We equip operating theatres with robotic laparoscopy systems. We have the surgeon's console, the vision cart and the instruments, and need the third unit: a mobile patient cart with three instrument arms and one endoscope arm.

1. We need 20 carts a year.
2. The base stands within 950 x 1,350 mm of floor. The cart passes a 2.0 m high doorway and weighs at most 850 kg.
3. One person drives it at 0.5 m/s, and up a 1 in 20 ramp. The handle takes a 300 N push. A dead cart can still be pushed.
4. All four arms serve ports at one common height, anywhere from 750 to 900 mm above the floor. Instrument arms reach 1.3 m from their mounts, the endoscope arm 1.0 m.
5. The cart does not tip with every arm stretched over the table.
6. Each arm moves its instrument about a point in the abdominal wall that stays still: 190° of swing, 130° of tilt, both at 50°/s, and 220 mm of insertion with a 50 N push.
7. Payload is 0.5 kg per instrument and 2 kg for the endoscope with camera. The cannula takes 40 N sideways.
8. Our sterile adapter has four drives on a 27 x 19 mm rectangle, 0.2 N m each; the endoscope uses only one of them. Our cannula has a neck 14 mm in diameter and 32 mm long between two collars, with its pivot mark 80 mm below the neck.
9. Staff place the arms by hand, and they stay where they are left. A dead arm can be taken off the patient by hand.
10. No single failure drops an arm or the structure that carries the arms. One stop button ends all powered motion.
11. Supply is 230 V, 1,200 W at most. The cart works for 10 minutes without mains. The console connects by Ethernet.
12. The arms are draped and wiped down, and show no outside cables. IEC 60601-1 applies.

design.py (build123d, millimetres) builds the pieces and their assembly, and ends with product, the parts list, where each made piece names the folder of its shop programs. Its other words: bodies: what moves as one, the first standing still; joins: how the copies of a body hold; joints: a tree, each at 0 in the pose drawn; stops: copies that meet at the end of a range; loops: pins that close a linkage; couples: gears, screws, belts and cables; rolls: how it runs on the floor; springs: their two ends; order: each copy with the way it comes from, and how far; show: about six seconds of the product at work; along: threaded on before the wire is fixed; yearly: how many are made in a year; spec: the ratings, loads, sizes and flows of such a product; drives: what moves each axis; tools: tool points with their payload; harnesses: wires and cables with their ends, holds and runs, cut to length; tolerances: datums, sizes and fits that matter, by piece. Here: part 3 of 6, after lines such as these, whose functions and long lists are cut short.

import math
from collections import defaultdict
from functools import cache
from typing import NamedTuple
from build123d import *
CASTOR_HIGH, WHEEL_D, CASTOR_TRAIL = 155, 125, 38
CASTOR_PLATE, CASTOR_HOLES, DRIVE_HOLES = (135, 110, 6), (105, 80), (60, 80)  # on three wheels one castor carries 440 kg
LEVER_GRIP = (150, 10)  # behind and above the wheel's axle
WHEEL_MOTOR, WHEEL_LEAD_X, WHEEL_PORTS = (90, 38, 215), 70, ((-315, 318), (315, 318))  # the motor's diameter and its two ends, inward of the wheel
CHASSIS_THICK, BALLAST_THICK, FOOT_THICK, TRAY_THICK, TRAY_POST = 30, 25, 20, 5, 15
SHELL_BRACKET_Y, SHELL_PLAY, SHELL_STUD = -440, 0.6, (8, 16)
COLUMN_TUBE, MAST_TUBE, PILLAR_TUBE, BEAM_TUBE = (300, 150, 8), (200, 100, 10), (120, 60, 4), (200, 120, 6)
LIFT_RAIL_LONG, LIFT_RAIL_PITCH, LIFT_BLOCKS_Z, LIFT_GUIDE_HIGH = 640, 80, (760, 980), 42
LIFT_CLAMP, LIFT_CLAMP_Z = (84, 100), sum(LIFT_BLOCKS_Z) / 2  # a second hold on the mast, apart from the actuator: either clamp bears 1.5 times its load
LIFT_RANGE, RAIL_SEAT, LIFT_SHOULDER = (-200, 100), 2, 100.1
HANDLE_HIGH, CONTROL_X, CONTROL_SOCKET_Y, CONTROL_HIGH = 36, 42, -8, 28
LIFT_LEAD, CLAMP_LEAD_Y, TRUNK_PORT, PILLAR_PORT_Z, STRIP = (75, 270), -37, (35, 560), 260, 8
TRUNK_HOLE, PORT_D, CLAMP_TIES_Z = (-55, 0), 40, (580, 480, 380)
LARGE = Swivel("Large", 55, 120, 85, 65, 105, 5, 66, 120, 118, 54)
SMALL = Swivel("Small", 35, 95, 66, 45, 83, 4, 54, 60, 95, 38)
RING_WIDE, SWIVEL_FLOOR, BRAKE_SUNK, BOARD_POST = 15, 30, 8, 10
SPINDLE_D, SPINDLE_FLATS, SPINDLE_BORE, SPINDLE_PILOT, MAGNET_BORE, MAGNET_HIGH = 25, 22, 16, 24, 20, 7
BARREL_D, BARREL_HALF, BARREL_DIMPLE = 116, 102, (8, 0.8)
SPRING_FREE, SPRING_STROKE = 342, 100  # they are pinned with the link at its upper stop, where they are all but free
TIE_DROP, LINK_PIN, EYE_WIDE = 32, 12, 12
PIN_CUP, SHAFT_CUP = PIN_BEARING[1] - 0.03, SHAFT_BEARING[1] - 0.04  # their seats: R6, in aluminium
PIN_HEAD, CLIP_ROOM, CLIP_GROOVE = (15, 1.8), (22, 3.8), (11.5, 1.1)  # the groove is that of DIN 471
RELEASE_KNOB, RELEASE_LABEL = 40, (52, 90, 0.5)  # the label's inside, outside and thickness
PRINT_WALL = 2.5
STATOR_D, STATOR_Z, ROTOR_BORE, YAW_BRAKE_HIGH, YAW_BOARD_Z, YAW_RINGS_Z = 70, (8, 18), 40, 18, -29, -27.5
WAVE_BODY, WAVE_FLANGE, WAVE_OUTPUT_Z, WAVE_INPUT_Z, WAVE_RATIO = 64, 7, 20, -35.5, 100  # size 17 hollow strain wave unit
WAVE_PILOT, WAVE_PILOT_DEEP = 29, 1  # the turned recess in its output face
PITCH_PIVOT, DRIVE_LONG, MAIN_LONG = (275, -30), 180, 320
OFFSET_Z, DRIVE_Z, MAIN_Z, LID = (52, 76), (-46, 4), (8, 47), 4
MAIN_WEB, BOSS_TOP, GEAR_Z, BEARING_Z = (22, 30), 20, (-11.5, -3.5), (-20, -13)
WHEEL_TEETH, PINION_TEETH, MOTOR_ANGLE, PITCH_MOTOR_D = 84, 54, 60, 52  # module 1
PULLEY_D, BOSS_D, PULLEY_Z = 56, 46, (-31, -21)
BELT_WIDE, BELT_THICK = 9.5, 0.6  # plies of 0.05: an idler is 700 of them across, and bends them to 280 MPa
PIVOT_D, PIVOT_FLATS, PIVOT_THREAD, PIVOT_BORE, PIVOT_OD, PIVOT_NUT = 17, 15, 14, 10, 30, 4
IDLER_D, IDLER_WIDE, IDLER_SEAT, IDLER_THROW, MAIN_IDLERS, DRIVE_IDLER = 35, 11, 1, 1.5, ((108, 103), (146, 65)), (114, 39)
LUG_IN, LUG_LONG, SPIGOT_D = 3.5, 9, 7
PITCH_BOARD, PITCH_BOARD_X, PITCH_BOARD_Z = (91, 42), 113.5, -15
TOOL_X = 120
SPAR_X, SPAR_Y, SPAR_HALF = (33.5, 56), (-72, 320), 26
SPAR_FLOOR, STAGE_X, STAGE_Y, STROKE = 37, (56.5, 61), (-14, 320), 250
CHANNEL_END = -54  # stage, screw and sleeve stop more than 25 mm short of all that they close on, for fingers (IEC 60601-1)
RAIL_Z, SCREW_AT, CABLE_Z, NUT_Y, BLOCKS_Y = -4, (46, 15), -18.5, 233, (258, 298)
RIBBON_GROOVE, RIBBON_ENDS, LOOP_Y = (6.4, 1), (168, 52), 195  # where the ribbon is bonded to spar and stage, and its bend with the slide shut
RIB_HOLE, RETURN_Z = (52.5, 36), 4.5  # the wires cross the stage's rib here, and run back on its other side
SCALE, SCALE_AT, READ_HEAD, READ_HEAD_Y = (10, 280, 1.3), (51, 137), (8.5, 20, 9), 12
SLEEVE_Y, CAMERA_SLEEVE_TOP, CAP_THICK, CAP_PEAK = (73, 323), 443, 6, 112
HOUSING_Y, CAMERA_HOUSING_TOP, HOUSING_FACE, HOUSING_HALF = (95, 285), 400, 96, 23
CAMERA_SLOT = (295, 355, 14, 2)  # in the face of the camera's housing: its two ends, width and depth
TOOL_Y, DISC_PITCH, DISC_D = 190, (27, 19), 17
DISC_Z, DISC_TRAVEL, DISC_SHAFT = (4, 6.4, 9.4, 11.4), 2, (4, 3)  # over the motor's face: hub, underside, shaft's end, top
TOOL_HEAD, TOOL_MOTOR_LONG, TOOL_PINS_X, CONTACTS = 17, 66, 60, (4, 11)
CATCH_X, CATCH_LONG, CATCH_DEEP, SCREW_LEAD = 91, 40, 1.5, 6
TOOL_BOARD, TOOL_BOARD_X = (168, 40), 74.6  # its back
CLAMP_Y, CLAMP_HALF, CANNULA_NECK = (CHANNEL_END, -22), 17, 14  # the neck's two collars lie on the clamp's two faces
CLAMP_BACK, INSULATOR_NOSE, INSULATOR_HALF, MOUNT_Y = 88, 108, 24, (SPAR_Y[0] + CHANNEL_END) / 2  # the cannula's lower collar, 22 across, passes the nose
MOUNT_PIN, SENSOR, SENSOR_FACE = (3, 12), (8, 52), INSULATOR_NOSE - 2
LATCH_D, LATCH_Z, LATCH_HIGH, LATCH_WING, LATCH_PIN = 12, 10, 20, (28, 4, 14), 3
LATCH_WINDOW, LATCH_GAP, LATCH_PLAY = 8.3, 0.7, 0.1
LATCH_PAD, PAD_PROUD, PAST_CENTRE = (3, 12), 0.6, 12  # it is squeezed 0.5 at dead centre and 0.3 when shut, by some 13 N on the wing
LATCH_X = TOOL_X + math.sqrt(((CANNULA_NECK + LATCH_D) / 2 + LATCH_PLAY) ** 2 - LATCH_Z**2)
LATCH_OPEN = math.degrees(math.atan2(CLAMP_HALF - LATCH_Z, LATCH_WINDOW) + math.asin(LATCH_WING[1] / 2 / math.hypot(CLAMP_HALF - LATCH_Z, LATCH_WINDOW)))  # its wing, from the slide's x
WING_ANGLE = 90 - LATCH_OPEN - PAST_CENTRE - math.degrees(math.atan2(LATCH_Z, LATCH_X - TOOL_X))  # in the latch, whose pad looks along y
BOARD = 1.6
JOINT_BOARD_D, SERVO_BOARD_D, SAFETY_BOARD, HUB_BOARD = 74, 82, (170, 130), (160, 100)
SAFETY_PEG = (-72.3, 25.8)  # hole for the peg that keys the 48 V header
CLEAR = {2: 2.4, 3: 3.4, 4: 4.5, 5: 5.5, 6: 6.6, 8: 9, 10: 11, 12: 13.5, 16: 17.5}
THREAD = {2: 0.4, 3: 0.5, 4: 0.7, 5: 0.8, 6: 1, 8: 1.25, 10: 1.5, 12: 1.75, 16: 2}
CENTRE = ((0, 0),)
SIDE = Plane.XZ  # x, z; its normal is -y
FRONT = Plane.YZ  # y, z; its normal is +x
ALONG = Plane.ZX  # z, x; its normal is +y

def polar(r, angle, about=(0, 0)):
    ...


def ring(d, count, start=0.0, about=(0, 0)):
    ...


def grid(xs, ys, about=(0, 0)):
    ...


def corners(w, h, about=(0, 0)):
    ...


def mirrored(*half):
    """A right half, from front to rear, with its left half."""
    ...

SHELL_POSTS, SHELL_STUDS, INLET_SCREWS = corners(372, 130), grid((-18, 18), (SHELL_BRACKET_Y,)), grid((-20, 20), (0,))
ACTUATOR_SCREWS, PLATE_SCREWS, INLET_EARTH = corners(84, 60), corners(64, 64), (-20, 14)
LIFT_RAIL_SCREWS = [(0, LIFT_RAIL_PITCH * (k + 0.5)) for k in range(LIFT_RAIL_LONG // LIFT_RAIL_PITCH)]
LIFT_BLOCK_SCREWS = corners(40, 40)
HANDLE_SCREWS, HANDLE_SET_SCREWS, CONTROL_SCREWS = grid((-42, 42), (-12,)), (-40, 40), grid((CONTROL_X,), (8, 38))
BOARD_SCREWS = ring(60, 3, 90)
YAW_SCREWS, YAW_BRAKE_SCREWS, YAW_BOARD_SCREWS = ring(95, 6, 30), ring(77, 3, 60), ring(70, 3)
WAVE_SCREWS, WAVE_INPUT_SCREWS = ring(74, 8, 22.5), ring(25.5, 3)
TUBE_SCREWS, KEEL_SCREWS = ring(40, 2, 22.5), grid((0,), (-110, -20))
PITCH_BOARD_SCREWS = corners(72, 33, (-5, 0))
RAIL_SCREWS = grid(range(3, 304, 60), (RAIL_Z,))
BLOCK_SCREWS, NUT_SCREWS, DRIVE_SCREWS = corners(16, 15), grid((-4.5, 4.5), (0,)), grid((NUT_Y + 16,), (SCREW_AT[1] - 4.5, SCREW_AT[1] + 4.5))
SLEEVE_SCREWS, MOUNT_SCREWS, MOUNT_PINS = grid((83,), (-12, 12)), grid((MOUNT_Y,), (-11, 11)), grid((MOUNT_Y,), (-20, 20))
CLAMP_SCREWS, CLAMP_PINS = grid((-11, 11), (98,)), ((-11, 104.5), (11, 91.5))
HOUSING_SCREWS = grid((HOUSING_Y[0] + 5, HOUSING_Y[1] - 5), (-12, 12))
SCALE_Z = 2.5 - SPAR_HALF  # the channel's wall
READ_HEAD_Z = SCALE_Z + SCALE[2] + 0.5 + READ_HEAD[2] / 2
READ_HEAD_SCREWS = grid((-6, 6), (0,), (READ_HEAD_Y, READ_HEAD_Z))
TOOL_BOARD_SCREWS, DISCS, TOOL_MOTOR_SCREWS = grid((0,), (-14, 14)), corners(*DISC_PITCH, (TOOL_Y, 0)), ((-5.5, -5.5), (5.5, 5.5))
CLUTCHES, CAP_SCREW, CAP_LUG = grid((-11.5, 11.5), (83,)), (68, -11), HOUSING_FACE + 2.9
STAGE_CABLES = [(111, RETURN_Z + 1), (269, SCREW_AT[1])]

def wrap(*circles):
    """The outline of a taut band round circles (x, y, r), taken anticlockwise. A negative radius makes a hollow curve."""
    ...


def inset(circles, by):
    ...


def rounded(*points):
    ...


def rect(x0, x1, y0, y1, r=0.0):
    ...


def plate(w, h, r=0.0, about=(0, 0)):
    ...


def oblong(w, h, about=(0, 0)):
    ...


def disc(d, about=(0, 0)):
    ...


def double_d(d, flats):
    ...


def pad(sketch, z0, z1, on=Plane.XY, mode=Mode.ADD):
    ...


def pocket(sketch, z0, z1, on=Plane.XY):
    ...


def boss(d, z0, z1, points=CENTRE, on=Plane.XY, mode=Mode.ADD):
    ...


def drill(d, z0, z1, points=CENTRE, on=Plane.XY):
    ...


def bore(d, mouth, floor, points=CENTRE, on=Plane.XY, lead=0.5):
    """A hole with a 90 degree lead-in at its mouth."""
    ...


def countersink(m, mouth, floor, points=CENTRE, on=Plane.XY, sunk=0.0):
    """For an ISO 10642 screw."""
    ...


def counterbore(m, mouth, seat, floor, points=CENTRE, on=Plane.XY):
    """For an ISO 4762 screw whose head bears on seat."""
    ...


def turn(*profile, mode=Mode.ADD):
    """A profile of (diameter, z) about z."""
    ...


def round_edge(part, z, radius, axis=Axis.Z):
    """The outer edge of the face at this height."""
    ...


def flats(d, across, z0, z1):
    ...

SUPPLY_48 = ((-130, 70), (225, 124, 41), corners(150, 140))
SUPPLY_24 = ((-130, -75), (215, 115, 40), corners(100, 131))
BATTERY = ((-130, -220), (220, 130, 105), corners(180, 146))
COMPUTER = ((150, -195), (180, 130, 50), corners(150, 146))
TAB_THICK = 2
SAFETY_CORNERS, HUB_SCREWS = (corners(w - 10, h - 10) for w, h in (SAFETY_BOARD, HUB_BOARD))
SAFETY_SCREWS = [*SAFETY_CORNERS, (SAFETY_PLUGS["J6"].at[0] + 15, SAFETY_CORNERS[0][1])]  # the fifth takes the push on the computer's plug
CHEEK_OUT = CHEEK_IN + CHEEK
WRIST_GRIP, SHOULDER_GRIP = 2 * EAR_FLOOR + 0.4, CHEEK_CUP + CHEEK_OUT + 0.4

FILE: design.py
@cache
def make_stage():
    (x0, x1), (wide, deep) = STAGE_X, RIBBON_GROOVE
    with BuildPart() as stage:
        pad(rect(*STAGE_Y, -SPAR_HALF, SPAR_HALF, 3), x0, x1, FRONT)
        pad(rect(*STAGE_Y, RAIL_Z - 4.5, RAIL_Z + 4.5), SPAR_FLOOR + 10, x0, FRONT)
        pocket(rect(RIB_HOLE[1] - 4, STAGE_Y[1] + 10, CABLE_Z - wide / 2, CABLE_Z + wide / 2, 3.1), x0, x0 + deep, FRONT)  # the ribbon rolls off in it
        drill(3, SPAR_FLOOR + 10, SPAR_FLOOR + 18, RAIL_SCREWS, FRONT)
        drill(3, x0, x1, SLEEVE_SCREWS + HOUSING_SCREWS, FRONT)
        countersink(3, x1, x0, DRIVE_SCREWS + READ_HEAD_SCREWS, FRONT)
        bore(8, x1, x0, STAGE_CABLES, FRONT)
        drill(6, RAIL_Z - 4.5, RAIL_Z + 4.5, [RIB_HOLE])
    return stage.part


SLEEVE_BACK, SLEEVE_HALF, LEAD_WAY = SPAR_X[0] - 1, SPAR_HALF + 1.5, (7, 4)  # inside; the clutch buttons' lead passes under the housing


def sleeve(top, window):
    """It closes round the spar and moves with the stage; its head stands over the tool drive."""
    back, face, half = SLEEVE_BACK, STAGE_X[1], SLEEVE_HALF
    with BuildPart() as part:
        pad(rect(-half - 3, half + 3, back - PRINT_WALL, face + 3, 6), SLEEVE_Y[0], top, ALONG)
        pad(rect(-half - 3, half + 3, back - PRINT_WALL, HOUSING_FACE + 6, 6), window + 1, top, ALONG)
        pocket(rect(-half, half, back, face, 1), SLEEVE_Y[0], top, ALONG)
        pocket(rect(-half, half, face - 2, HOUSING_FACE + 3, 3), window + 4, top, ALONG)
        pocket(rect(HOUSING_Y[0] - 0.5, window + 0.5, -HOUSING_HALF - 0.5, HOUSING_HALF + 0.5, 6), face - 1, face + 4, FRONT)
        pocket(rect(window, window + 5, -LEAD_WAY[0] / 2, LEAD_WAY[0] / 2), face - 1, face + LEAD_WAY[1] + 1, FRONT)
        countersink(3, face + 3, face, SLEEVE_SCREWS, FRONT)
        drill(CLEAR[3], -half - 3, half + 3, [(CAP_SCREW[0], top + CAP_SCREW[1])])
        drill(CLEAR[3], HOUSING_FACE + 3, HOUSING_FACE + 6, [(top + CAP_SCREW[1], 0)], FRONT)
    return part.part


@cache
def make_slide_sleeve():
    return sleeve(SLEEVE_Y[1], HOUSING_Y[1])


@cache
def make_camera_sleeve():
    return sleeve(CAMERA_SLEEVE_TOP, CAMERA_HOUSING_TOP)


@cache
def make_slide_cap():
    """One of its buttons lets a hand lead yaw, pitch and insertion; the other opens the setup brakes, for docking."""
    (x, y), half = CAP_SCREW, SLEEVE_HALF - 0.1
    with BuildPart() as cap:
        pad(rect(-half - 4.5, half + 4.5, SLEEVE_BACK - PRINT_WALL - 1, CAP_PEAK, 8), 0, CAP_THICK, ALONG)
        round_edge(cap, CAP_THICK, 3, Axis.Y)
        for side in (-1, 1):
            pad(rect(*sorted((side * half, side * (half - 6))), x - 5.5, x + 5.5), y - 5.5, 0, ALONG)
            pad(rect(*sorted((side * half, side * (half - 3))), x, HOUSING_FACE), -3, 0, ALONG)
        pad(rect(-5.5, 5.5, CAP_LUG - 6, CAP_LUG), y - 5.5, 0, ALONG)
        drill(4, -half, half, [CAP_SCREW])
        drill(4, CAP_LUG - 6, CAP_LUG, [(y, 0)], FRONT)
        drill(12.2, 0, CAP_THICK, CLUTCHES, ALONG)  # 12 mm panel buttons
    return cap.part


TOOL_WALL = HOUSING_FACE - 4


def tool_motor_at(y, z):
    """In the frame of FRONT: on the motor's face, with x along its body."""
    return Pos(y, z, TOOL_WALL) * Rot(0, 0, 180 * (y < TOOL_Y))


def tool_housing(top, discs):
    x0, (long, wide), board = STAGE_X[1], TOOL_BOARD, [(y + TOOL_Y, z) for y, z in TOOL_BOARD_SCREWS]
    with BuildPart() as housing:
        pad(rect(HOUSING_Y[0], top, -HOUSING_HALF, HOUSING_HALF, 6), x0, HOUSING_FACE, FRONT)
        round_edge(housing, HOUSING_FACE, 2, Axis.X)
        pocket(plate(long + 2, wide + 1, 4, (TOOL_Y, 0)), x0, TOOL_BOARD_X, FRONT)
        for side in (-1, 1):  # the board lies on the ledge and the rib that these leave
            pocket(plate(78, wide - 3, 4, (TOOL_Y + side * 43, 0)), TOOL_BOARD_X, TOOL_WALL, FRONT)
        drill(3, TOOL_BOARD_X, TOOL_BOARD_X + 9, board, FRONT)
        pocket(oblong(CONTACTS[0] + 0.4, CONTACTS[1] + 0.4, (TOOL_Y, 0)), TOOL_BOARD_X, HOUSING_FACE, FRONT)
        if top > HOUSING_Y[1]:
            y0, y1, slot, deep = CAMERA_SLOT
            pocket(rect(HOUSING_Y[1] + 3, top - 3, 3 - HOUSING_HALF, HOUSING_HALF - 3, 5), x0, TOOL_WALL, FRONT)
            pocket(rect(y0, y1, -slot / 2, slot / 2, 3), HOUSING_FACE - deep, HOUSING_FACE, FRONT)
        pocket(rect(TOOL_Y, top + 1, -LEAD_WAY[0] / 2, LEAD_WAY[0] / 2), x0, x0 + LEAD_WAY[1], FRONT)
        counterbore(3, HOUSING_FACE, HOUSING_FACE - 4, x0, HOUSING_SCREWS, FRONT)
        bore(9, TOOL_WALL, HOUSING_FACE, discs, FRONT, 0.3)
        countersink(2, HOUSING_FACE, TOOL_WALL, [(y + dy, z + dz) for y, z in discs for dy, dz in TOOL_MOTOR_SCREWS], FRONT)
        for side in (-1, 1):  # the sterile adapter's two catches snap into these
            pocket(oblong(3.2, CATCH_LONG, (CATCH_X, TOOL_Y)), side * HOUSING_HALF, side * (HOUSING_HALF - CATCH_DEEP))
    return housing.part


@cache
def make_tool_housing():
    return tool_housing(HOUSING_Y[1], DISCS)


@cache
def make_camera_housing():
    return tool_housing(CAMERA_HOUSING_TOP, DISCS[:1])


def disc_blank():
    hub, under, _, top = DISC_Z
    with BuildPart() as blank:
        turn((0, hub), (6.5, hub), (6.5, under), (DISC_D, under), (DISC_D, top - 0.5), (DISC_D - 1, top), (0, top))
    return blank.part


@cache
def make_tool_disc():
    """It slides on its shaft against a spring, and turns until the sterile adapter's pegs drop into its two holes."""
    hub, under, end, top = DISC_Z
    with BuildPart() as part:
        add(disc_blank())
        pocket(plate(DISC_SHAFT[1] + 0.04, DISC_SHAFT[0] + 0.1, 0.8), hub, end)
        drill(5, end, top)
        drill(2.5, under, top, [(5.8, 0), (-6.4, 0)])
    return part.part


@cache
def make_cannula_insulator():
    """It floats the clamp, and with it the patient: 30 mm of creepage to the spar, and 2 mm of wall before the sensor that finds the cannula."""
    x0, (y0, y1), (pin, long) = SPAR_X[1], (SPAR_Y[0], CHANNEL_END), MOUNT_PIN
    with BuildPart() as insulator:
        pad(rounded(*mirrored((INSULATOR_HALF, x0), (INSULATOR_HALF, x0 + 14, 10), (CLAMP_HALF, CLAMP_BACK - 2, 10), (CLAMP_HALF, INSULATOR_NOSE, 2))), y0, y1, ALONG)
        drill(6, x0, x0 + 12, MOUNT_SCREWS, FRONT)
        bore(pin + 0.01, x0, x0 + long / 2 + 2, MOUNT_PINS, FRONT, 0.3)
        bore(SENSOR[0] + 0.1, x0, SENSOR_FACE, [(MOUNT_Y, 0)], FRONT)
        counterbore(4, y0, y0 + 4.5, y1, CLAMP_SCREWS, ALONG)
        bore(pin + 0.01, y1, y1 - long / 2 - 2, CLAMP_PINS, ALONG, 0.3)
    return insulator.part


@cache
def make_cannula_clamp():
    """A wing latch in each jaw shuts the cannula into the seat."""
    (y0, y1), r, tip = CLAMP_Y, CANNULA_NECK / 2, LATCH_X + LATCH_WINDOW + 3
    with BuildPart() as clamp:
        pad(rect(-CLAMP_HALF, CLAMP_HALF, CLAMP_BACK, tip, 2), y0, y1, ALONG)
        pocket(disc(CANNULA_NECK, (0, TOOL_X)) + rounded(*mirrored((r, TOOL_X), (r, tip - 2), (r + 3, tip + 1))), y0, y1, ALONG)
        pocket(plate(2 * LATCH_WINDOW, LATCH_HIGH + LATCH_GAP, 2, (LATCH_X, (y0 + y1) / 2)), -CLAMP_HALF, CLAMP_HALF)
        drill(LATCH_PIN - 0.02, y0, y1, grid((-LATCH_Z, LATCH_Z), (LATCH_X,)), ALONG)
        drill(4, y0, y0 + 9.5, CLAMP_SCREWS, ALONG)
        bore(MOUNT_PIN[0] - 0.02, y0, y0 + MOUNT_PIN[1] / 2, CLAMP_PINS, ALONG, 0.3)
    return clamp.part


PAD_FLOOR = LATCH_D / 2 + PAD_PROUD - LATCH_PAD[0]


@cache
def make_cannula_latch():
    """Open, its flat lets the cannula pass. Shut, its round bars the way, and its pad has rolled past dead centre and presses the neck into the seat."""
    (long, thick, high), wing = LATCH_WING, Rot(0, 0, WING_ANGLE)
    with BuildPart() as latch:
        boss(LATCH_D, -LATCH_HIGH / 2, LATCH_HIGH / 2)
        pad(wing * wrap((0, 0, thick / 2), (long - thick / 2, 0, thick / 2)), -high / 2, high / 2)
        pocket(wing * Rot(0, 0, -90 - LATCH_OPEN) * rect(LATCH_Z - CANNULA_NECK / 2 - 0.1, LATCH_D, -LATCH_D, LATCH_D), -LATCH_HIGH, LATCH_HIGH)
        pocket(Rot(0, 0, 90) * oblong(LATCH_PAD[0] + 0.2, LATCH_PAD[1] + 3), PAD_FLOOR, LATCH_D, ALONG)
        drill(LATCH_PIN + 0.02, -LATCH_HIGH, LATCH_HIGH)
    return latch.part


# Boards, bare


def board(outline, screws):
    with BuildPart() as part:
        pad(outline, 0, BOARD)
        drill(3.2, 0, BOARD, screws)
    return part.part


@cache
def make_joint_board():
    return board(disc(JOINT_BOARD_D) - disc(18), BOARD_SCREWS)


@cache
def make_yaw_board():
    return board(disc(SERVO_BOARD_D) - disc(14) - disc(9, (0, 39)), YAW_BOARD_SCREWS)


@cache
def make_pitch_board():
    return board(plate(*PITCH_BOARD, 2), PITCH_BOARD_SCREWS)


@cache
def make_tool_board():
    return board(plate(*TOOL_BOARD, 2), TOOL_BOARD_SCREWS)


@cache
def make_hub_board():
    return board(plate(*HUB_BOARD, 3), HUB_SCREWS)


@cache
def make_safety_board():
    return board(plate(*SAFETY_BOARD, 3) - Pos(*SAFETY_PEG) * disc(1.8), SAFETY_SCREWS)


# Bought parts

SOCKET = {2: 1.5, 3: 2.5, 4: 3, 5: 4, 6: 5, 8: 6, 10: 8, 12: 10, 16: 14}
CAP_HEAD = {2: 3.8, 3: 5.5, 4: 7, 5: 8.5, 6: 10, 8: 13, 10: 16, 12: 18, 16: 24}
BUTTON_HEAD = {3: 5.7, 4: 7.6, 5: 9.5, 6: 10.5}


def hexagon(across):
    return rounded(*ring(across / math.cos(math.pi / 6), 6))


def shank(m, long, *head):
    turn((0, -long), (m - THREAD[m], -long), (m, THREAD[m] / 2 - long), *head)


@cache
def make_cap_screw(m, long):
    with BuildPart() as screw:
        shank(m, long, (m, 0), (CAP_HEAD[m], 0), (CAP_HEAD[m], m), (0, m))
        pocket(hexagon(SOCKET[m]), m / 2, m)
    return screw.part


@cache
def make_button_screw(m, long):
    with BuildPart() as screw:
        shank(m, long, (m, 0), (BUTTON_HEAD[m], 0), (BUTTON_HEAD[m], 0.13 * m), (1.4 * m, 0.42 * m), (0.9 * m, 0.55 * m), (0, 0.55 * m))
        pocket(hexagon(0.63 * m), 0.15 * m, m)
    return screw.part


@cache
def make_countersunk_screw(m, long):
    with BuildPart() as screw:
        shank(m, long, (m, -0.62 * m), (2.24 * m, 0), (0, 0))
        pocket(hexagon(0.63 * m), -0.4 * m, 0)
    return screw.part


@cache
def make_set_screw(m, long):
    with BuildPart() as screw:
        shank(m, long, (m, 0), (0, 0))
        pocket(hexagon(m / 2), -m / 2, 0)
    return screw.part


@cache
def make_dowel(d, long):
    with BuildPart() as pin:
        turn((0, 0), (0.9 * d, 0), (d, 0.1 * d), (d, long - 0.1 * d), (0.9 * d, long), (0, long))
    return pin.part


@cache
def make_ring(inside, outside, high):
    """Magnet rings, bearing rings, washers and round nuts."""
    with BuildPart() as part:
        turn((inside, 0), (outside, 0), (outside, high), (inside, high))
    return part.part


@cache
def make_needle_bearing(inside, outside, wide):
    # its needles are drawn in one with its cup
    with BuildPart() as bearing:
        turn((inside + 0.02, 0), (outside - 0.8, 0), (outside, 0.4), (outside, wide - 0.4), (outside - 0.8, wide), (inside + 0.02, wide))
    return bearing.part


@cache
def make_link_pin(grip):
    """Its head bears on z = 0, and its circlip's groove begins so far under it."""
    d, (head, high), (groove, wide) = LINK_PIN - 0.02, PIN_HEAD, CLIP_GROOVE
    end = -grip - wide - 1.5
    with BuildPart() as pin:
        turn((0, end), (d - 1, end), (d, end + 0.5), (d, -grip - wide), (groove, -grip - wide), (groove, -grip), (d, -grip), (d, 0), (head, 0), (head, high), (0, high))
    return pin.part


@cache
def make_circlip():
    """DIN 471, as it sits in its groove."""
    d, lugs = CLIP_GROOVE[0], grid((-3.35, 3.35), (-6.5,))
    with BuildPart() as clip:
        pad(disc(d + 2.9, (0, 0.35)) + (plate(10.1, 6, 0, (0, -6.5)) & disc(d + 6.6)), 0, 1)
        pocket(disc(d) + rect(-1.65, 1.65, -12, 0), 0, 1)
        drill(1.7, 0, 1, lugs)
    return clip.part


def shoulder_screw(d, long, m, thread, head, high):
    """ISO 7379."""
    with BuildPart() as screw:
        shank(m, long + thread, (m, -long), (d - 0.02, -long), (d - 0.02, 0), (head, 0), (head, high), (0, high))
        pocket(hexagon(d / 2), 0.45 * high, high)
    return screw.part


@cache
def make_shell_stud():
    """ISO 7379; its shoulder stands on z = 0."""
    d, long = SHELL_STUD
    with BuildPart() as stud:
        turn((0, -11), (4.8, -11), (6, -10.4), (6, -2.6), (4.58, -2.6), (4.58, 0), (d - 0.48, 0), (d, 0.24), (d, long - 2), (0.94 * d, long - 2), (0.94 * d, long), (13, long), (13, long + 5), (12, long + 5.5), (0, long + 5.5))
        pocket(hexagon(4), long + 2.2, long + 5.5)
    return stud.part


@cache
def make_lift_bolt():
    return shoulder_screw(16, LIFT_SHOULDER, 12, 18, 24, 11)


@cache
def make_lift_nut():
    with BuildPart() as nut:
        pad(hexagon(18) - disc(12), 0, 10.8)
        turn((12, 10.8), (16.9, 10.8), (14.4, 14.4), (12, 14.4))
    return nut.part


@cache
def make_pivot_nut():
    with BuildPart() as nut:
        pad(disc(20) - disc(PIVOT_THREAD), 0, PIVOT_NUT)
        with PolarLocations(10, 4):
            Box(2.4, 2.5, 3 * PIVOT_NUT, mode=Mode.SUBTRACT)
    return nut.part


@cache
def make_standoff(long):
    """M3, a stud below and a thread above."""
    with BuildPart() as standoff:
        pad(hexagon(5.5), 0, long)
        boss(3, -6, 0)
        drill(3, long - 6, long)
    return standoff.part


@cache
def make_latch_washer():
    """A curved spring washer, DIN 137 A; it is drawn a little into what it presses on."""
    with BuildPart() as washer:
        pad(disc(18.5, (0, -8.45)) - disc(17.7, (0, -8.45)), -3, 3, SIDE)
        pad(disc(6) - disc(3.2), -1, 2, mode=Mode.INTERSECT)
    return washer.part


@cache
def make_latch_pad():
    d, long = LATCH_PAD
    with BuildPart() as cord:
        pad(disc(d, (0, PAD_FLOOR + d / 2)) + rect(-d / 2, d / 2, PAD_FLOOR, PAD_FLOOR + d / 2), -long / 2, long / 2)
    return cord.part


@cache
def make_cannula_sensor():
    with BuildPart() as sensor:
        boss(SENSOR[0], SENSOR_FACE - SENSOR[1], SENSOR_FACE, [(MOUNT_Y, 0)], FRONT)
    return sensor.part

@cache
def make_insertion_scale():
    with BuildPart() as tape:
        pad(plate(*SCALE[:2], 0, SCALE_AT), SCALE_Z, SCALE_Z + SCALE[2])
    return tape.part


@cache
def make_read_head():
    high, long, wide = READ_HEAD
    with BuildPart() as case:
        pad(plate(long, wide, 1, (READ_HEAD_Y, READ_HEAD_Z)), STAGE_X[0] - high, STAGE_X[0], FRONT)
        drill(3, STAGE_X[0], STAGE_X[0] - 5.5, READ_HEAD_SCREWS, FRONT)
    return case.part


@cache
def make_pivot_bearing_inner_ring():
    return make_ring(PIVOT_D, 20.9, 7)


@cache
def make_pivot_bearing_outer_ring():
    return make_ring(21, PIVOT_OD, 7)


def roller_track(size, side):
    # the crossed rollers are drawn as a ridge on the inner ring
    d, middle = size.track + 0.5 * side, RING_WIDE / 2
    return (d, 0), (d, middle - 4), (size.track + 8 + 0.1 * (side > 0), middle), (d, middle + 4), (d, RING_WIDE)


@cache
def make_outer_ring(size):
    with BuildPart() as part:
        turn(*roller_track(size, 1), (size.od - 1.5, RING_WIDE), (size.od, RING_WIDE - 0.75), (size.od, 0.75), (size.od - 1.5, 0))
        counterbore(size.screw, 0, size.screw + 0.4, RING_WIDE, ring(size.outer_circle, 8))
    return part.part


@cache
def make_inner_ring(size):
    with BuildPart() as part:
        turn(*roller_track(size, -1), (size.bore + 1, RING_WIDE), (size.bore, RING_WIDE - 0.5), (size.bore, 0.5), (size.bore + 1, 0))
        drill(CLEAR[size.screw], 0, RING_WIDE, ring(size.inner_circle, 8))
    return part.part


@cache
def make_brake(size, posts):
    """Springs press its discs together and a coil opens it. The posts carry the joint's board."""
    d, high = size.brake_d, size.brake_high
    with BuildPart() as brake:
        turn((44, 0), (d, 0), (d, 4), (d - 2, 4), (d - 2, 14), (d, 14), (d, high - 1), (d - 2, high), (44, high))
        counterbore(size.screw, high, high - BRAKE_SUNK, 0, ring(size.outer_circle, 4))
        if posts:
            boss(7, high, high + BOARD_POST, BOARD_SCREWS)
            drill(3, high + 2, high + BOARD_POST, BOARD_SCREWS)
    return brake.part


@cache
def make_brake_hub():
    with BuildPart() as hub:
        pad(disc(43.9) - double_d(SPINDLE_D, SPINDLE_FLATS + 0.08), 6, 32)
    return hub.part


@cache
def make_brake_release():
    """Its bail folds out, and a quarter turn lifts the brake's armature; let go, it springs back."""
    # it turns, and is drawn fast to its brake
    back, face = SMALL.brake_high, BARREL_HALF - CHEEK_OUT
    with BuildPart() as knob:
        boss(44, back - 3.5, back)
        boss(RELEASE_KNOB, back, face)
        pocket(disc(RELEASE_KNOB - 4) - disc(RELEASE_KNOB - 16), back + 0.4, face)
        pad((disc(RELEASE_KNOB - 6) - disc(RELEASE_KNOB - 13)) & rect(-RELEASE_KNOB, RELEASE_KNOB, -2, RELEASE_KNOB), back + 0.4, face - 0.2)
    return knob.part


@cache
def make_yaw_brake():
    back = -3 - YAW_BRAKE_HIGH
    with BuildPart() as brake:
        boss(60, -3, back)
        for at in YAW_BRAKE_SCREWS:
            pad(wrap((0, 0, 10), (*at, 4)), -3, -7)
        for at in YAW_BOARD_SCREWS:
            pad(wrap((0, 0, 10), (*at, 3.5)), back + 5, back)
        boss(7, back, YAW_BOARD_Z, YAW_BOARD_SCREWS)
        drill(46, -3, back)
        drill(CLEAR[3], -3, -7, YAW_BRAKE_SCREWS)
        drill(3, YAW_BOARD_Z, YAW_BOARD_Z + 8, YAW_BOARD_SCREWS)
    return brake.part


@cache
def make_yaw_brake_hub():
    with BuildPart() as hub:
        pad(disc(45.9) - double_d(ROTOR_BORE, 38.04), -3, -YAW_BRAKE_HIGH)
    return hub.part


@cache
def make_stator():
    z0, z1 = STATOR_Z
    with BuildPart() as stator:
        turn((51, z0), (53.6, z0), (53.6, z0 - 5), (66, z0 - 5), (66, z0), (STATOR_D, z0), (STATOR_D, z1), (66, z1), (66, z1 + 5), (53.6, z1 + 5), (53.6, z1), (51, z1))
        with Locations((0, 0, z0 - 4), (0, 0, z1 + 4)), PolarLocations(30, 18):
            Box(8, 1, 5, mode=Mode.SUBTRACT)  # between the coils
    return stator.part


@cache
def make_rotor():
    with BuildPart() as rotor:
        pad(disc(49.8) - disc(ROTOR_BORE), STATOR_Z[0] - 2, STATOR_Z[1] + 2)
        with PolarLocations(25, 20):
            Box(5, 0.5, 60, mode=Mode.SUBTRACT)  # between the magnets
    return rotor.part


@cache
def make_strain_wave_housing():
    with BuildPart() as case:
        turn((24.1, -28.5), (WAVE_BODY - 1.6, -28.5), (WAVE_BODY, -27.7), (WAVE_BODY, 0), (84, 0), (84, WAVE_FLANGE), (WAVE_BODY, WAVE_FLANGE), (WAVE_BODY, WAVE_OUTPUT_Z - 1), (54.1, WAVE_OUTPUT_Z - 1), (54.1, 2.2), (24.1, 2.2))
        drill(3.5, 0, WAVE_FLANGE, WAVE_SCREWS)
    return case.part


@cache
def make_strain_wave_output():
    with BuildPart() as output:
        turn((24.9, 2.3), (54, 2.3), (54, WAVE_OUTPUT_Z - 0.5), (53, WAVE_OUTPUT_Z), (24.9, WAVE_OUTPUT_Z))
        drill(WAVE_PILOT, WAVE_OUTPUT_Z - WAVE_PILOT_DEEP, WAVE_OUTPUT_Z)
        drill(3, WAVE_OUTPUT_Z, WAVE_OUTPUT_Z - 9, ring(40, 8) + TUBE_SCREWS)
    return output.part


@cache
def make_strain_wave_input():
    with BuildPart() as shaft:
        turn((19, WAVE_INPUT_Z), (32, WAVE_INPUT_Z), (32, -28.9), (24, -28.9), (24, WAVE_OUTPUT_Z - 1), (19, WAVE_OUTPUT_Z - 1))
        drill(3, WAVE_INPUT_Z, -28.9, WAVE_INPUT_SCREWS)
    return shaft.part


@cache
def make_pitch_motor():
    with BuildPart() as motor:
        turn((8.1, -2), (21.98, -2), (21.98, 0), (PITCH_MOTOR_D, 0), (PITCH_MOTOR_D, 30), (PITCH_MOTOR_D - 4, 30), (PITCH_MOTOR_D - 4, 44), (0, 44), (0, 38), (8.1, 38))
        drill(3, 0, 6, ring(32, 3))
    return motor.part


@cache
def make_pitch_motor_shaft():
    end = GEAR_Z[0] - DRIVE_Z[1]
    with BuildPart() as shaft:
        boss(8, end, 37.9)
        pocket(rect(3.5, 5, -5, 5), end, GEAR_Z[1] - DRIVE_Z[1])
    return shaft.part


def belt(circles, middle):
    with BuildPart() as band:
        pad(wrap(*inset(circles, -BELT_THICK)) - wrap(*circles), middle - BELT_WIDE / 2, middle + BELT_WIDE / 2)
    return band.part


@cache
def make_drive_belt():
    return belt([(0, 0, PULLEY_D / 2), (DRIVE_LONG, 0, PULLEY_D / 2), (*DRIVE_IDLER, IDLER_D / 2)], sum(PULLEY_Z) / 2)


@cache
def make_main_belt():
    return belt([(0, 0, BOSS_D / 2), (*MAIN_IDLERS[1], -IDLER_D / 2 - BELT_THICK), (MAIN_LONG, 0, BOSS_D / 2), (*MAIN_IDLERS[0], IDLER_D / 2)], BOSS_TOP - 5)


@cache
def make_belt_lug():
    with BuildPart() as lug:
        pad(disc(4.94) + rect(0, LUG_IN - 0.1, -1.57, 1.57), 0, LUG_LONG)
    return lug.part


def spring_eye(way):
    pad(wrap((0, 0, 12), (28 * way, 0, 7)) - disc(PIN_CUP), -EYE_WIDE / 2, EYE_WIDE / 2, SIDE)


@cache
def make_gas_spring_rod():
    with BuildPart() as rod:
        spring_eye(1)
        boss(10, 32, 180, on=FRONT)
    return rod.part


@cache
def make_gas_spring_tube():
    with BuildPart() as tube:
        spring_eye(-1)
        boss(22, -30, -200, on=FRONT)
        drill(10.1, -50, -200, on=FRONT)
    return tube.part


def rail_section(wide, high, by=0.0):
    """Its base on y = 0, with a ball groove in each side."""
    w, groove = wide / 2 + by, 0.1 * wide
    return rounded(*mirrored((w, 0), (w, 0.7 * high - groove + by), (w - groove, 0.7 * high), (w, 0.7 * high + groove - by), (w, high + by)))


@cache
def make_lift_rail():
    with BuildPart() as rail:
        pad(rail_section(28, 26), 0, LIFT_RAIL_LONG)
        counterbore(8, 26, 14, 0, [(z, 0) for _, z in LIFT_RAIL_SCREWS], ALONG)
    return rail.part


@cache
def make_lift_block():
    with BuildPart() as block:
        pad(rect(-30, 30, 6, LIFT_GUIDE_HIGH) - rail_section(28, 26, 0.04), -48.5, 48.5)
        drill(8, LIFT_GUIDE_HIGH, LIFT_GUIDE_HIGH - 11, LIFT_BLOCK_SCREWS, ALONG)
    return block.part


@cache
def make_lift_clamp():
    """Springs drive its two shoes against the rail's flanks, and a coil draws them back."""
    wide, long = LIFT_CLAMP
    with BuildPart() as clamp:
        pad(rect(-wide / 2, wide / 2, 6, LIFT_GUIDE_HIGH, 3) - rail_section(28, 26, 0.1), -long / 2, long / 2)
        drill(8, LIFT_GUIDE_HIGH, LIFT_GUIDE_HIGH - 11, LIFT_BLOCK_SCREWS, ALONG)
    return clamp.part


@cache
def make_slide_rail():
    with BuildPart() as rail:
        pad(rail_section(9, 6.5), STAGE_Y[0] + 2, STAGE_Y[1] - 2)
        counterbore(3, 6.5, 3, 0, [(y, 0) for y, _ in RAIL_SCREWS], ALONG)
    return rail.part


@cache
def make_slide_block():
    with BuildPart() as block:
        pad(rect(-10, 10, 2, 10) - rail_section(9, 6.5, 0.03), -19.9, 19.9)
        drill(3, 10, 6.5, BLOCK_SCREWS, ALONG)
    return block.part


@cache
def make_insertion_motor():
    """z runs up the slide from the nut's middle."""
    face = STAGE_X[0] - SCREW_AT[0]
    with BuildPart() as motor:
        pad(rect(-8, face, -8, 8), 10, 22)
        boss(16, 22, 84)
        drill(6.1, 10, 40)
        drill(3, face, face - 6, grid((-4.5, 4.5), (16,)), FRONT)
    return motor.part


@cache
def make_insertion_screw():
    with BuildPart() as screw:
        boss(6, -STROKE - 9, 39.9)
        boss(9, -STROKE - 11, -STROKE - 9)
    return screw.part


@cache
def make_insertion_nut():
    back = SPAR_FLOOR - SCREW_AT[0]
    with BuildPart() as nut:
        pad(rect(back, 7, -7.5, 7.5) - disc(6.06), -9, 9)
        drill(3, back, back + 5.5, [(0, y) for y, _ in NUT_SCREWS], FRONT)
    return nut.part


@cache
def make_tool_motor():
    """An angle head with the output's sensor, then gears, motor and encoder along x. Its pins stand in the board."""
    axis, board = -TOOL_HEAD / 2, TOOL_BOARD_X - TOOL_WALL
    with BuildPart() as motor:
        pad(plate(TOOL_HEAD, TOOL_HEAD, 3), -TOOL_HEAD, 0)
        boss(16, 0, TOOL_MOTOR_LONG, [(0, axis)], FRONT)
        pad(plate(5, 9, 0, (TOOL_PINS_X, 0)), board, axis)
        boss(8.98, 0, 1)
        drill(DISC_SHAFT[0] + 0.06, 1, -12)
        drill(2, 0, -3.5, TOOL_MOTOR_SCREWS)
    return motor.part


@cache
def make_tool_motor_shaft():
    collar, end = DISC_Z[0] - DISC_TRAVEL, DISC_Z[2]
    with BuildPart() as shaft:
        boss(DISC_SHAFT[0], -11.9, end)
        flats(*DISC_SHAFT, collar, end)
        boss(8.4, 1.1, collar)
        drill(2, end, end - 5)
    return shaft.part


@cache
def make_disc_spring():
    """Two turns work, between closed ends."""
    wire, closed, turns, r = 0.5, 0.7, 3.4, 3.7
    low, high = DISC_Z[0] - DISC_TRAVEL + wire / 2, DISC_Z[1] - wire / 2
    rise = lambda t: 0.54 * t + (high - low - 0.54 * turns) * min(max((t - closed) / (turns - 2 * closed), 0), 1)
    with BuildPart() as spring:
        path = Edge.make_spline([(*polar(r, 18 * k), low + rise(k / 20)) for k in range(round(20 * turns) + 1)])
        sweep(Plane(path @ 0, z_dir=path % 0).location * disc(wire), path)
    return spring.part


@cache
def make_contact_block():
    # its pins spring back, and are drawn in one with its body
    with BuildPart() as block:
        pad(oblong(*CONTACTS), TOOL_BOARD_X, HOUSING_FACE)
        boss(1, HOUSING_FACE, HOUSING_FACE + 5, grid((0,), (-3.81, -1.27, 1.27, 3.81)))
    return block.part


@cache
def make_lift_actuator():
    with BuildPart() as case:
        pad(rect(-54, 112, -42, 42, 10), 0, 45)
        boss(70, 45, 835)
        boss(64, 45, 180, [(75, 0)])
        drill(36.1, 250, 835)
        drill(8, 0, 16, ACTUATOR_SCREWS)
    return case.part


@cache
def make_lift_rod():
    half = MAST_TUBE[1] / 2 - MAST_TUBE[2] - 0.5
    with BuildPart() as rod:
        boss(36, -620, 0)
        boss(40, -half, half, on=SIDE)
        drill(16.1, -half, half, on=SIDE)
    return rod.part


@cache
def make_castor_plate():
    long, wide, thick = CASTOR_PLATE
    with BuildPart() as top:
        pad(plate(long, wide, 14), -thick, 0)
        turn((0, -thick), (20, -thick), (20, -23.1), (34, -23.1), (34, -27), (0, -27))
        boss(84, -thick, -12)
        drill(CLEAR[10], -thick, 0, corners(*CASTOR_HOLES))
    return top.part


@cache
def make_castor_fork():
    axle = (CASTOR_TRAIL, WHEEL_D / 2 - CASTOR_HIGH)
    with BuildPart() as fork:
        pad(disc(88) - disc(20.1), -12.05, -23)
        for side in (-1, 1):
            pad(wrap((-24, -16, 0), (*axle, 18), (24, -16, 0)), side * 30.5, side * 36.5, FRONT)
        boss(20, -30.5, 30.5, [axle], FRONT)
    return fork.part


@cache
def make_castor_wheel():
    half = [(20.1, 30.3), (52, 30.3), (52, 12), (98, 12), (98, 25), (WHEEL_D - 6, 25), (WHEEL_D, 21)]
    with BuildPart() as wheel:
        turn(*((d, -z) for d, z in half), *half[::-1])
    return wheel.part


AXLE_Z = WHEEL_D / 2 - CASTOR_HIGH


@cache
def make_wheel_drive():
    """It hangs under the chassis; x runs inward from the wheel's middle."""
    d, x0, x1 = WHEEL_MOTOR
    with BuildPart() as drive:
        pad(plate(85, 100, 10), -8, 0)
        pad(wrap((-30, -8, 0), (0, AXLE_Z, 30), (30, -8, 0)), 22, x0, FRONT)
        boss(d, x0, x1, [(0, AXLE_Z)], FRONT)
        boss(20, x1, x1 + 8, [(0, AXLE_Z)], FRONT)
        drill(25.06, 22, 70, [(0, AXLE_Z)], FRONT)
        drill(CLEAR[8], -8, 0, corners(*DRIVE_HOLES))
    return drive.part


@cache
def make_drive_wheel():
    with BuildPart() as wheel:
        turn((0, -20), (44, -20), (44, -10), (100, -10), (100, -20), (WHEEL_D - 6, -20), (WHEEL_D, -16), (WHEEL_D, 16), (WHEEL_D - 6, 20), (100, 20), (100, 10), (44, 10), (44, 21.9), (25, 21.9), (25, 69.9), (0, 69.9))
    return wheel.part


@cache
def make_brake_lever():
    """It lies behind the tail's skirt, where no foot gets at it. A hand reaches under the rim and lifts it, which opens the wheel's brake for pushing."""
    # it moves, and is drawn fast to its drive
    with BuildPart() as lever:
        pad(wrap((0, 0, 18), (*LEVER_GRIP, 10)) - disc(20), -4, 4, FRONT)
        boss(16, -35, 35, [LEVER_GRIP], FRONT)
    return lever.part


@cache
def make_cart_control():
    """Stick, dead-man key, lift keys, reset and power switch."""
    # these move, and are drawn in one with its case
    with BuildPart() as control:
        pad(rect(CONTROL_X - 18, CONTROL_X + 18, -26, 70, 8), 0, CONTROL_HIGH)
        round_edge(control, CONTROL_HIGH, 3)
        boss(10, CONTROL_HIGH, CONTROL_HIGH + 2, grid((-9, 9), (-14, 23), (CONTROL_X, 0)))
        boss(8, CONTROL_HIGH, CONTROL_HIGH + 20, [(CONTROL_X, 56)])
        boss(18, CONTROL_HIGH + 20, CONTROL_HIGH + 40, [(CONTROL_X, 56)])
        counterbore(4, CONTROL_HIGH, CONTROL_HIGH - 6, 0, CONTROL_SCREWS)
    return control.part


def case(unit):
    _, (w, d, h), screws = unit
    with BuildPart() as part:
        pad(plate(w, d, 3), 0, h)
        pad(rect(w / 2, w / 2 + STRIP, 8 - d / 2, d / 2 - 8), 5, 19)  # terminal strip
        for at in screws:
            pad(plate(16, 20, 3, (at[0], math.copysign(d / 2 + 5, at[1]))), 0, TAB_THICK)
        drill(CLEAR[4], 0, TAB_THICK, screws)
    return part.part


@cache
def make_drive_supply():
    return case(SUPPLY_48)


@cache
def make_logic_supply():
    return case(SUPPLY_24)


@cache
def make_battery():
    return case(BATTERY)


@cache
def make_computer():
    with BuildPart() as computer:
        add(case(COMPUTER))
        pad(plate(14, 16, 0, (25, 40)), COMPUTER[1][1] / 2, COMPUTER[1][1] / 2 + 2, ALONG)  # RJ45 socket
    return computer.part


@cache
def make_mains_inlet():
    with BuildPart() as inlet:
        pad(plate(31, 51.5, 3) + wrap((-20, 0, 5), (20, 0, 5)), 0, 3)
        pad(plate(27.5, 47.5, 2), -25, 0)
        pad(plate(19, 12, 1, (0, 14)), 3, 6)  # the switch
        pocket(rounded((-12, -22), (12, -22), (12, -10), (7, -5), (-7, -5), (-12, -10)), -14, 3)
        countersink(3, 3, 0, INLET_SCREWS)
    return inlet.part


@cache
def make_network_socket():
    with BuildPart() as socket:
        pad(hexagon(20), 0, 7)
        boss(16, -5, 0)
        boss(13, -14, -5)
        drill(11, 0, 7)
    return socket.part


@cache
def make_stop_button():
    # its mushroom moves, and is drawn in one with its body
    with BuildPart() as button:
        turn((0, -43), (21.5, -43), (21.5, -13), (22, -13), (22, 0), (29.5, 0), (29.5, 11), (18, 11), (18, 20), (40, 20), (40, 32), (30, 39), (0, 39))
    return button.part


@cache
def make_release_button():
    # its plunger moves, and is drawn in one with its body
    with BuildPart() as button:
        turn((0, -18), (10, -18), (10, -12), (12, -12), (12, 0), (14, 0), (14, 0.7), (12.4, 1.5), (9, 1.5), (9, 1.8), (0, 1.8))
        for x in (-2.5, 2.5):
            pad(plate(0.5, 2.2, 0, (x, 0)), -23, -18)
    return button.part


@cache
def make_release_button_nut():
    with BuildPart() as nut:
        pad(hexagon(14) - disc(12), 0, 3)
    return nut.part


@cache
def make_tray_standoff():
    with BuildPart() as standoff:
        pad(hexagon(10), 0, TRAY_POST)
        boss(6, -10, 0)
        drill(6, TRAY_POST - 11, TRAY_POST)
    return standoff.part


@cache
def make_grommet(wall):
    d, back = PORT_D - 0.6, -wall - 0.1
    with BuildPart() as grommet:
        turn((d - 2.4, 0.5), (d, 2), (d + 4.6, 2), (d + 4.6, 0), (d, 0), (d, back), (d + 1.8, back), (d + 1.8, back - 0.5), (d - 0.6, back - 4), (d - 2.4, back - 4))
        with Locations((0, 0, back / 2 - 3)), PolarLocations(d / 2, 6):
            Box(6, 1.5, wall + 4, mode=Mode.SUBTRACT)
    return grommet.part


@cache
def make_tie_mount():
    """The cable lies along x, and the tie passes under the bridge."""
    with BuildPart() as mount:
        pad(plate(12.5, 12.5, 1.5), 0, 1.2)
        pad(plate(7, 5), 1.2, 3.8)
        pocket(plate(3.2, 6), 1.2, 2.6)
    return mount.part


@cache
def make_insert(m, long):
    with BuildPart() as insert:
        pad(disc(m + 1) - disc(m), -long, 0)
    return insert.part


# The pieces

ALUMINIUM, STEEL, SHAFT_STEEL, STAINLESS, NYLON = "aluminium 6061-T6", "mild steel S235", "alloy steel 42CrMo4", "stainless steel 303", "PA12"
WHITE, GREY, DARK, TAUPE, FRAME = "#e6e4df paint", "#85878b paint", "#3d3b39 paint", "#9a9286 paint", "#4a4d52 paint"


def made(material, finish, *names):
    return {name: {"folder": name.lower().replace(" ", "_"), "material": material, "finish": finish} for name in names}


def tapped(m, points, z0, z1, on=Plane.XY, male=False, pitch=None):
    ends = lambda x, y, z: [round(v, 3) for v in on.from_local_coords((x, y, z))]
    return [{"male": male, "d": m, "pitch": pitch or THREAD[m], "from": ends(*p, z0), "to": ends(*p, z1)} for p in points]


def unit(title, material, finish, **parts):
    """Parts of one bought unit: grams, or (grams, threads)."""
    entry = lambda grams, threads=None: {"bought": title, "material": material, "finish": finish, "grams": grams, **({"threads": threads} if threads else {})}
    return {name.replace("_", " "): entry(*(part if isinstance(part, tuple) else (part,))) for name, part in parts.items()}


def brake_posts(size):
    return tapped(3, BOARD_SCREWS, size.brake_high + BOARD_POST, size.brake_high + 2)


def friction_brake(size, watts):
    return f"spring-applied multi-disc friction brake {size.holds} N m, 24 V {watts} W, held open at half voltage, {size.brake_d} x {size.brake_high}"


CASTOR = "heavy-duty swivel castor, top plate 135 x 110, 125 x 50 polyurethane, 600 kg"
WHEEL_DRIVE = "wheel drive 48 V 250 W, 25 N m at 92 rpm, with servo drive, spring-applied brake 60 N m, latching hand release with monitor switch, and polyurethane wheel 125 mm, 400 kg"
PIECES = {
    **made("ABS", "white plastic", "Shell lap"),
    **made("ABS", WHITE, "Base shell", "Base tail", "Lower column cover", "Column collar", "Pillar apron", "Hood"),
    **made("ABS", GREY, "Upper column cover", "Head band", "Belly plate"),
    **made(STEEL, FRAME, "Chassis", "Ballast plate", "Column foot", "Column tube", "Mast", "Mast cap", "Deck", "Head beam", "Head rib", "Head seat", "Hood post"),
    **made(STEEL, "blackened steel", "Guide plate"),
    **made(STEEL, WHITE, "Pillar"),
    **made("aluminium 5052-H32", "aluminium", "Tray", "Inlet plate", "Cover stile"),
    **made(ALUMINIUM, "aluminium", "Shell post", "Drop post", "Tie bar", "Wrist yoke", "Gear cover", "Stop sector"),
    **made("aluminium 7075-T6", "aluminium", "Belt pulley"),
    **made(ALUMINIUM, WHITE, "Handle head", "Setup link", "Camera link", "Root block", "Link lid", "Camera link lid", "Shoulder base", "Camera crank", "Shoulder cheek", "Camera cheek", "Fork", "Offset link", "Offset link lid", "Drive link", "Main link", "Slide foot"),
    **made(ALUMINIUM, GREY, "Height link"),
    **made(ALUMINIUM, TAUPE, "Yaw bracket", "Camera yaw bracket", "Low yaw bracket", "Yaw housing", "Spar", "Stage", "Tool housing"),
    **made(ALUMINIUM, DARK, "Camera housing"),
    **made(SHAFT_STEEL, "steel", "Large spindle", "Small spindle", "Cross bar", "Pitch tube", "Elbow shaft", "Slide shaft", "Pitch wheel", "Pitch pinion"),
    **made("case-hardening steel 16MnCr5", "steel", "Height shaft"),
    **made(STAINLESS, "stainless steel", "Handle bar", "Rotor shaft", "Cable tube", "Eccentric", "Bearing spacer", "Tool disc"),
    **made("stainless steel 316", "blackened steel", "Cannula clamp", "Cannula latch"),
    **made("acetal (POM)", "white plastic", "Eye spacer"),
    **made("PPSU", "black plastic", "Cannula insulator"),
    **made(NYLON, WHITE, "Shell bracket", "Elbow cap", "Drop fairing", "Shoulder cover", "Camera neck", "Barrel cap", "Brake cap", "Wrist cover", "Visor", "Camera visor", "Low visor", "Slide cap", "Drive link lid", "Main link lid", "Belt cover", "Foot cap", "Slide sleeve", "Camera sleeve"),
    **made(NYLON, "#ecd9d2 paint", "Wrist cap"),
    **made(NYLON, DARK, "Fork cover", "Barrel cover"),
    **made(NYLON, GREY, "Barrel hood"),
    **made(NYLON, TAUPE, "Keel cover"),
    **made("FR4", "green", "Joint board", "Yaw board", "Pitch board", "Tool board", "Hub board", "Safety board"),
    **unit(CASTOR, "steel", "zinc steel", Castor_plate=950, Castor_fork=900),
    **unit(CASTOR, "polyurethane on cast iron", "grey rubber", Castor_wheel=1900),
    **unit(WHEEL_DRIVE, "aluminium and steel", "black", Wheel_drive=4600),
    **unit(WHEEL_DRIVE, "polyurethane on aluminium", "grey rubber", Drive_wheel=1200),
    **unit(WHEEL_DRIVE, "steel", "zinc steel", Brake_lever=380),
    **unit("cart drive control 3.3 V: two-axis Hall stick, dead-man key, two lift keys, reset key and power switch", "pa6", "dark grey plastic", Cart_control=140),
    **unit("ball screw lift actuator 48 V 250 W, 6 kN, 25 mm/s, stroke 310, with servo drive, brake and encoder", "aluminium and steel", "black", Lift_actuator=(8500, tapped(8, ACTUATOR_SCREWS, 0, 16)), Lift_rod=2600),
    **unit("profile rail size 30 x 640", "bearing steel", "ground steel", Lift_rail=3200),
    **unit("profile rail block size 30", "bearing steel", "ground steel", Lift_block=(950, tapped(8, LIFT_BLOCK_SCREWS, LIFT_GUIDE_HIGH, LIFT_GUIDE_HIGH - 11, ALONG))),
    **unit("spring-applied safety clamp for profile rail size 30, holds 4.5 kN, opened by 48 V 20 W", "steel", "nickel", Lift_clamp=(1900, tapped(8, LIFT_BLOCK_SCREWS, LIFT_GUIDE_HIGH, LIFT_GUIDE_HIGH - 11, ALONG))),
    **unit("medical power supply 230 V to 48 V 20 A, 1000 W, with mains filter and fan", "aluminium case", "aluminium", Drive_supply=1500),
    **unit("DC converter 48 V to 24 V 8.5 A, 200 W, with current limit", "aluminium case", "aluminium", Logic_supply=800),
    **unit("LiFePO4 traction battery 48 V 6 Ah, with charger, protection board, thermistor, remote switch and two outputs, fused 15 A and 7.5 A", "aluminium case", "black", Battery=3900),
    **unit("fanless real-time computer 24 V 40 W, CAN and Ethernet", "aluminium case", "black", Computer=1400),
    **unit("medical mains inlet IEC 60320 C14 with two-pole switch and two 6.3 A fuses", "pa6", "black plastic", Mains_inlet=30),
    **unit("M12 Ethernet panel socket, M16 thread", "brass", "nickel", Network_socket=(25, tapped(16, CENTRE, 0, -5, male=True, pitch=1.5))),
    **unit("one-piece emergency stop mushroom, 22 mm hole, two NC contacts", "pa6", "red plastic", Stop_button=(55, tapped(22, CENTRE, -4, -13, male=True, pitch=1.5))),
    **unit("panel nut M22 x 1.5", "pa6", "grey plastic", Stop_button_nut=(2, tapped(22, CENTRE, 0, 6, pitch=1.5))),
    **unit("panel push button 12 mm, momentary, flush, 2 A", "stainless steel 304", "stainless steel", Release_button=(5.8, tapped(12, CENTRE, 0, -12, male=True, pitch=0.75))),
    **unit("panel nut M12 x 0.75", "brass", "nickel", Release_button_nut=(1.1, tapped(12, CENTRE, 0, 3, pitch=0.75))),
    **unit("bolted crossed roller bearing 55 x 120 x 15, sealed, static 29.5 kN", "bearing steel", "ground steel", Large_outer_ring=590, Large_inner_ring=390),
    **unit("bolted crossed roller bearing 35 x 95 x 15, sealed, static 22 kN", "bearing steel", "ground steel", Small_outer_ring=380, Small_inner_ring=290),
    **unit(friction_brake(LARGE, 24), "steel", "blackened steel", Large_brake=(2900, brake_posts(LARGE)), Large_brake_hub=200),
    **unit(friction_brake(SMALL, 18), "steel", "blackened steel", Small_brake=(1250, brake_posts(SMALL)), Small_brake_hub=200),
    **unit(friction_brake(SMALL, 18) + ", rotary hand release", "steel", "blackened steel", Height_brake=1250, Height_brake_hub=200),
    **unit(friction_brake(SMALL, 18) + ", rotary hand release", "aluminium", "aluminium", Brake_release=22),
    **unit("engraved self-adhesive ABS label, ring 52/90 x 0.5: take the arm's weight, then turn", "ABS", "white plastic", Release_label=2.2),
    **unit("spring-applied servo brake 0.6 N m, 48 V 5 W, bore 40", "steel", "blackened steel", Yaw_brake=(150, tapped(3, YAW_BOARD_SCREWS, YAW_BOARD_Z, YAW_BOARD_Z + 8)), Yaw_brake_hub=48),
    **unit("frameless torque motor 70 x 10, bore 40, 48 V, 0.75 N m", "laminated silicon steel and copper", "copper", Yaw_stator=192),
    **unit("frameless torque motor 70 x 10, bore 40, 48 V, 0.75 N m", "steel ring with neodymium magnets", "nickel", Yaw_rotor=72),
    **unit("strain wave reducer, hollow unit 17, high-torque series, 100 to 1, 31 N m, bore 19", "steel", "steel", Strain_wave_housing=680, Strain_wave_output=(200, tapped(3, ring(40, 8) + TUBE_SCREWS, WAVE_OUTPUT_Z, WAVE_OUTPUT_Z - 9)), Strain_wave_input=(100, tapped(3, WAVE_INPUT_SCREWS, WAVE_INPUT_Z, -28.9))),
    **unit("flat brushless servo motor 52 mm, 48 V 100 W, 0.25 N m, with absolute encoder and 48 V brake of 0.4 N m", "steel and copper", "black", Pitch_motor=(380, tapped(3, ring(32, 3), 0, 6)), Pitch_motor_shaft=22),
    **unit("ball screw drive 6 x 6 with 16 mm DC servo motor 24 V 20 W, gear 6.6 to 1, brake and absolute multi-turn encoder", "steel", "steel", Insertion_motor=(95, tapped(3, grid((-4.5, 4.5), (16,)), STAGE_X[0] - SCREW_AT[0], STAGE_X[0] - SCREW_AT[0] - 6, FRONT)), Insertion_screw=62, Insertion_nut=(26, tapped(3, [(0, y) for y, _ in NUT_SCREWS], SPAR_FLOOR - SCREW_AT[0], SPAR_FLOOR - SCREW_AT[0] + 5.5, FRONT))),
    **unit("right-angle planetary gear motor 16 mm, 24 V 4 W, 0.25 N m at 60 rpm, with motor encoder, absolute output sensor and board pins", "steel", "steel", Tool_motor=(62, tapped(2, TOOL_MOTOR_SCREWS, 0, -3.5)), Tool_motor_shaft=(2.2, tapped(2, CENTRE, DISC_Z[2], DISC_Z[2] - 5))),
    **unit("compression spring 0.5 x 8 x 9, two working turns, closed ends", "stainless spring steel 302", "stainless steel", Disc_spring=0.12),
    **unit("block of four spring contacts, pitch 2.54, 17 high", "pa6", "black plastic", Contact_block=1.3),
    **unit("curved spring washer M3, DIN 137 A", "stainless spring steel 301", "stainless steel", Latch_washer=0.06),
    **unit("polyurethane D-section cord 3 x 3, 90 Shore A, cut 12 long", "polyurethane rubber", "black rubber", Latch_pad=0.12),
    **unit("inductive proximity sensor 8 x 52, smooth barrel, range 6 mm, 24 V, NPN open collector", "stainless steel 303", "stainless steel", Cannula_sensor=10),
    **unit("absolute magnetic scale 10 x 1.3 x 280, self-adhesive", "steel and ferrite", "black", Insertion_scale=17),
    **unit("absolute magnetic read head 20 x 9 x 8.5, 3.3 V, SSI, 0.01 mm", "aluminium case", "black", Read_head=(3, tapped(3, READ_HEAD_SCREWS, STAGE_X[0], STAGE_X[0] - 5.5, FRONT))),
    **unit("miniature profile rail size 9 x 330", "stainless bearing steel", "ground steel", Slide_rail=135),
    **unit("miniature profile rail block size 9, long", "stainless bearing steel", "ground steel", Slide_block=(28, tapped(3, BLOCK_SCREWS, 10, 6.5, ALONG))),
    **unit(f"gas spring with eyes 10/22, stroke {SPRING_STROKE}, length {SPRING_FREE}, 950 N, with grease chamber and trimming valve", "steel", "black", Gas_spring_tube=260, Gas_spring_rod=130),
    **unit(f"gas spring with eyes 10/22, stroke {SPRING_STROKE}, length {SPRING_FREE}, 1000 N, with grease chamber and trimming valve", "steel", "black", Camera_gas_spring_tube=260, Camera_gas_spring_rod=130),
    **unit("laminated stainless steel belt 9.5 x 0.6, twelve plies, high yield, 547 long", "stainless spring steel 301", "stainless steel", Drive_belt=25),
    **unit("laminated stainless steel belt 9.5 x 0.6, twelve plies, high yield, 912 long", "stainless spring steel 301", "stainless steel", Main_belt=41),
    **unit("end lug of a steel belt", "stainless steel 304", "stainless steel", Belt_lug=1.5),  # it comes welded to its belt, and is drawn apart from it
    **unit("absolute encoder magnet ring 20 x 34 x 7", "steel and ferrite", "black", Joint_encoder_ring=26),
    **unit("absolute encoder magnet ring 40 x 50 x 5", "steel and ferrite", "black", Motor_encoder_ring=22),
    **unit("absolute encoder magnet ring 17 x 28 x 5", "steel and ferrite", "black", Yaw_encoder_ring=12),
    **unit("absolute encoder magnet ring 42 x 55 x 2.5", "steel and ferrite", "black", Pitch_encoder_ring=15),
    **unit("drawn cup needle bearing HK1210, 12 x 16 x 10, greased", "bearing steel", "ground steel", Pin_bearing=4.6),
    **unit("drawn cup needle bearing HK2512, 25 x 32 x 12, greased", "bearing steel", "ground steel", Shaft_bearing=20),
    **unit("composite thrust washer 12.2 x 20 x 1", "steel", "bronze", Pin_washer=1.4),
    **unit("composite thrust washer 25.2 x 35 x 1.5", "steel", "bronze", Shaft_washer=5),
    **unit("slotted ring or lock nut M14x1, 4 slots, 20 x 4, fitted with thread lock", "steel", "zinc steel", Pivot_nut=(4.7, tapped(PIVOT_THREAD, CENTRE, 0, PIVOT_NUT, pitch=1))),
    **unit("hexagon standoff M3 x 10, male and female", "brass", "nickel", Board_standoff=(2.2, tapped(3, CENTRE, 0, -6, male=True) + tapped(3, CENTRE, 10, 4))),
    **unit("hexagon standoff M6 x 15, male and female", "steel", "zinc steel", Tray_standoff=(9, tapped(6, CENTRE, 0, -10, male=True) + tapped(6, CENTRE, TRAY_POST, TRAY_POST - 11))),
    **unit("shoulder screw 16 x 100, M12, ISO 7379, 12.9", "steel", "blackened steel", Lift_bolt=(205, tapped(12, CENTRE, -LIFT_SHOULDER, -LIFT_SHOULDER - 18, male=True))),
    **unit("serrated lock washer M4, DIN 6798 A", "spring steel", "zinc steel", Earth_lock_washer=0.15),
    **unit("shoulder screw 8 x 16, M6, ISO 7379, 12.9", "steel", "blackened steel", Shell_stud=(13.5, tapped(6, CENTRE, -2.6, -11, male=True))),
    **unit(f"headed hinge pin 12 g6, grip {WRIST_GRIP:.1f}, 60 HRC, ground, with circlip groove", "bearing steel", "ground steel", Link_pin=104),
    **unit(f"headed hinge pin 12 g6, grip {SHOULDER_GRIP:.1f}, 60 HRC, ground, with circlip groove", "bearing steel", "ground steel", Shoulder_pin=110),
    **unit("shaft circlip DIN 471 12 x 1, groove 11.5 x 1.1", "spring steel", "blackened steel", Pin_circlip=0.5),
    **unit("hardened dowel pin 12 x 70, ISO 8734", "bearing steel", "ground steel", Cross_pin=62),
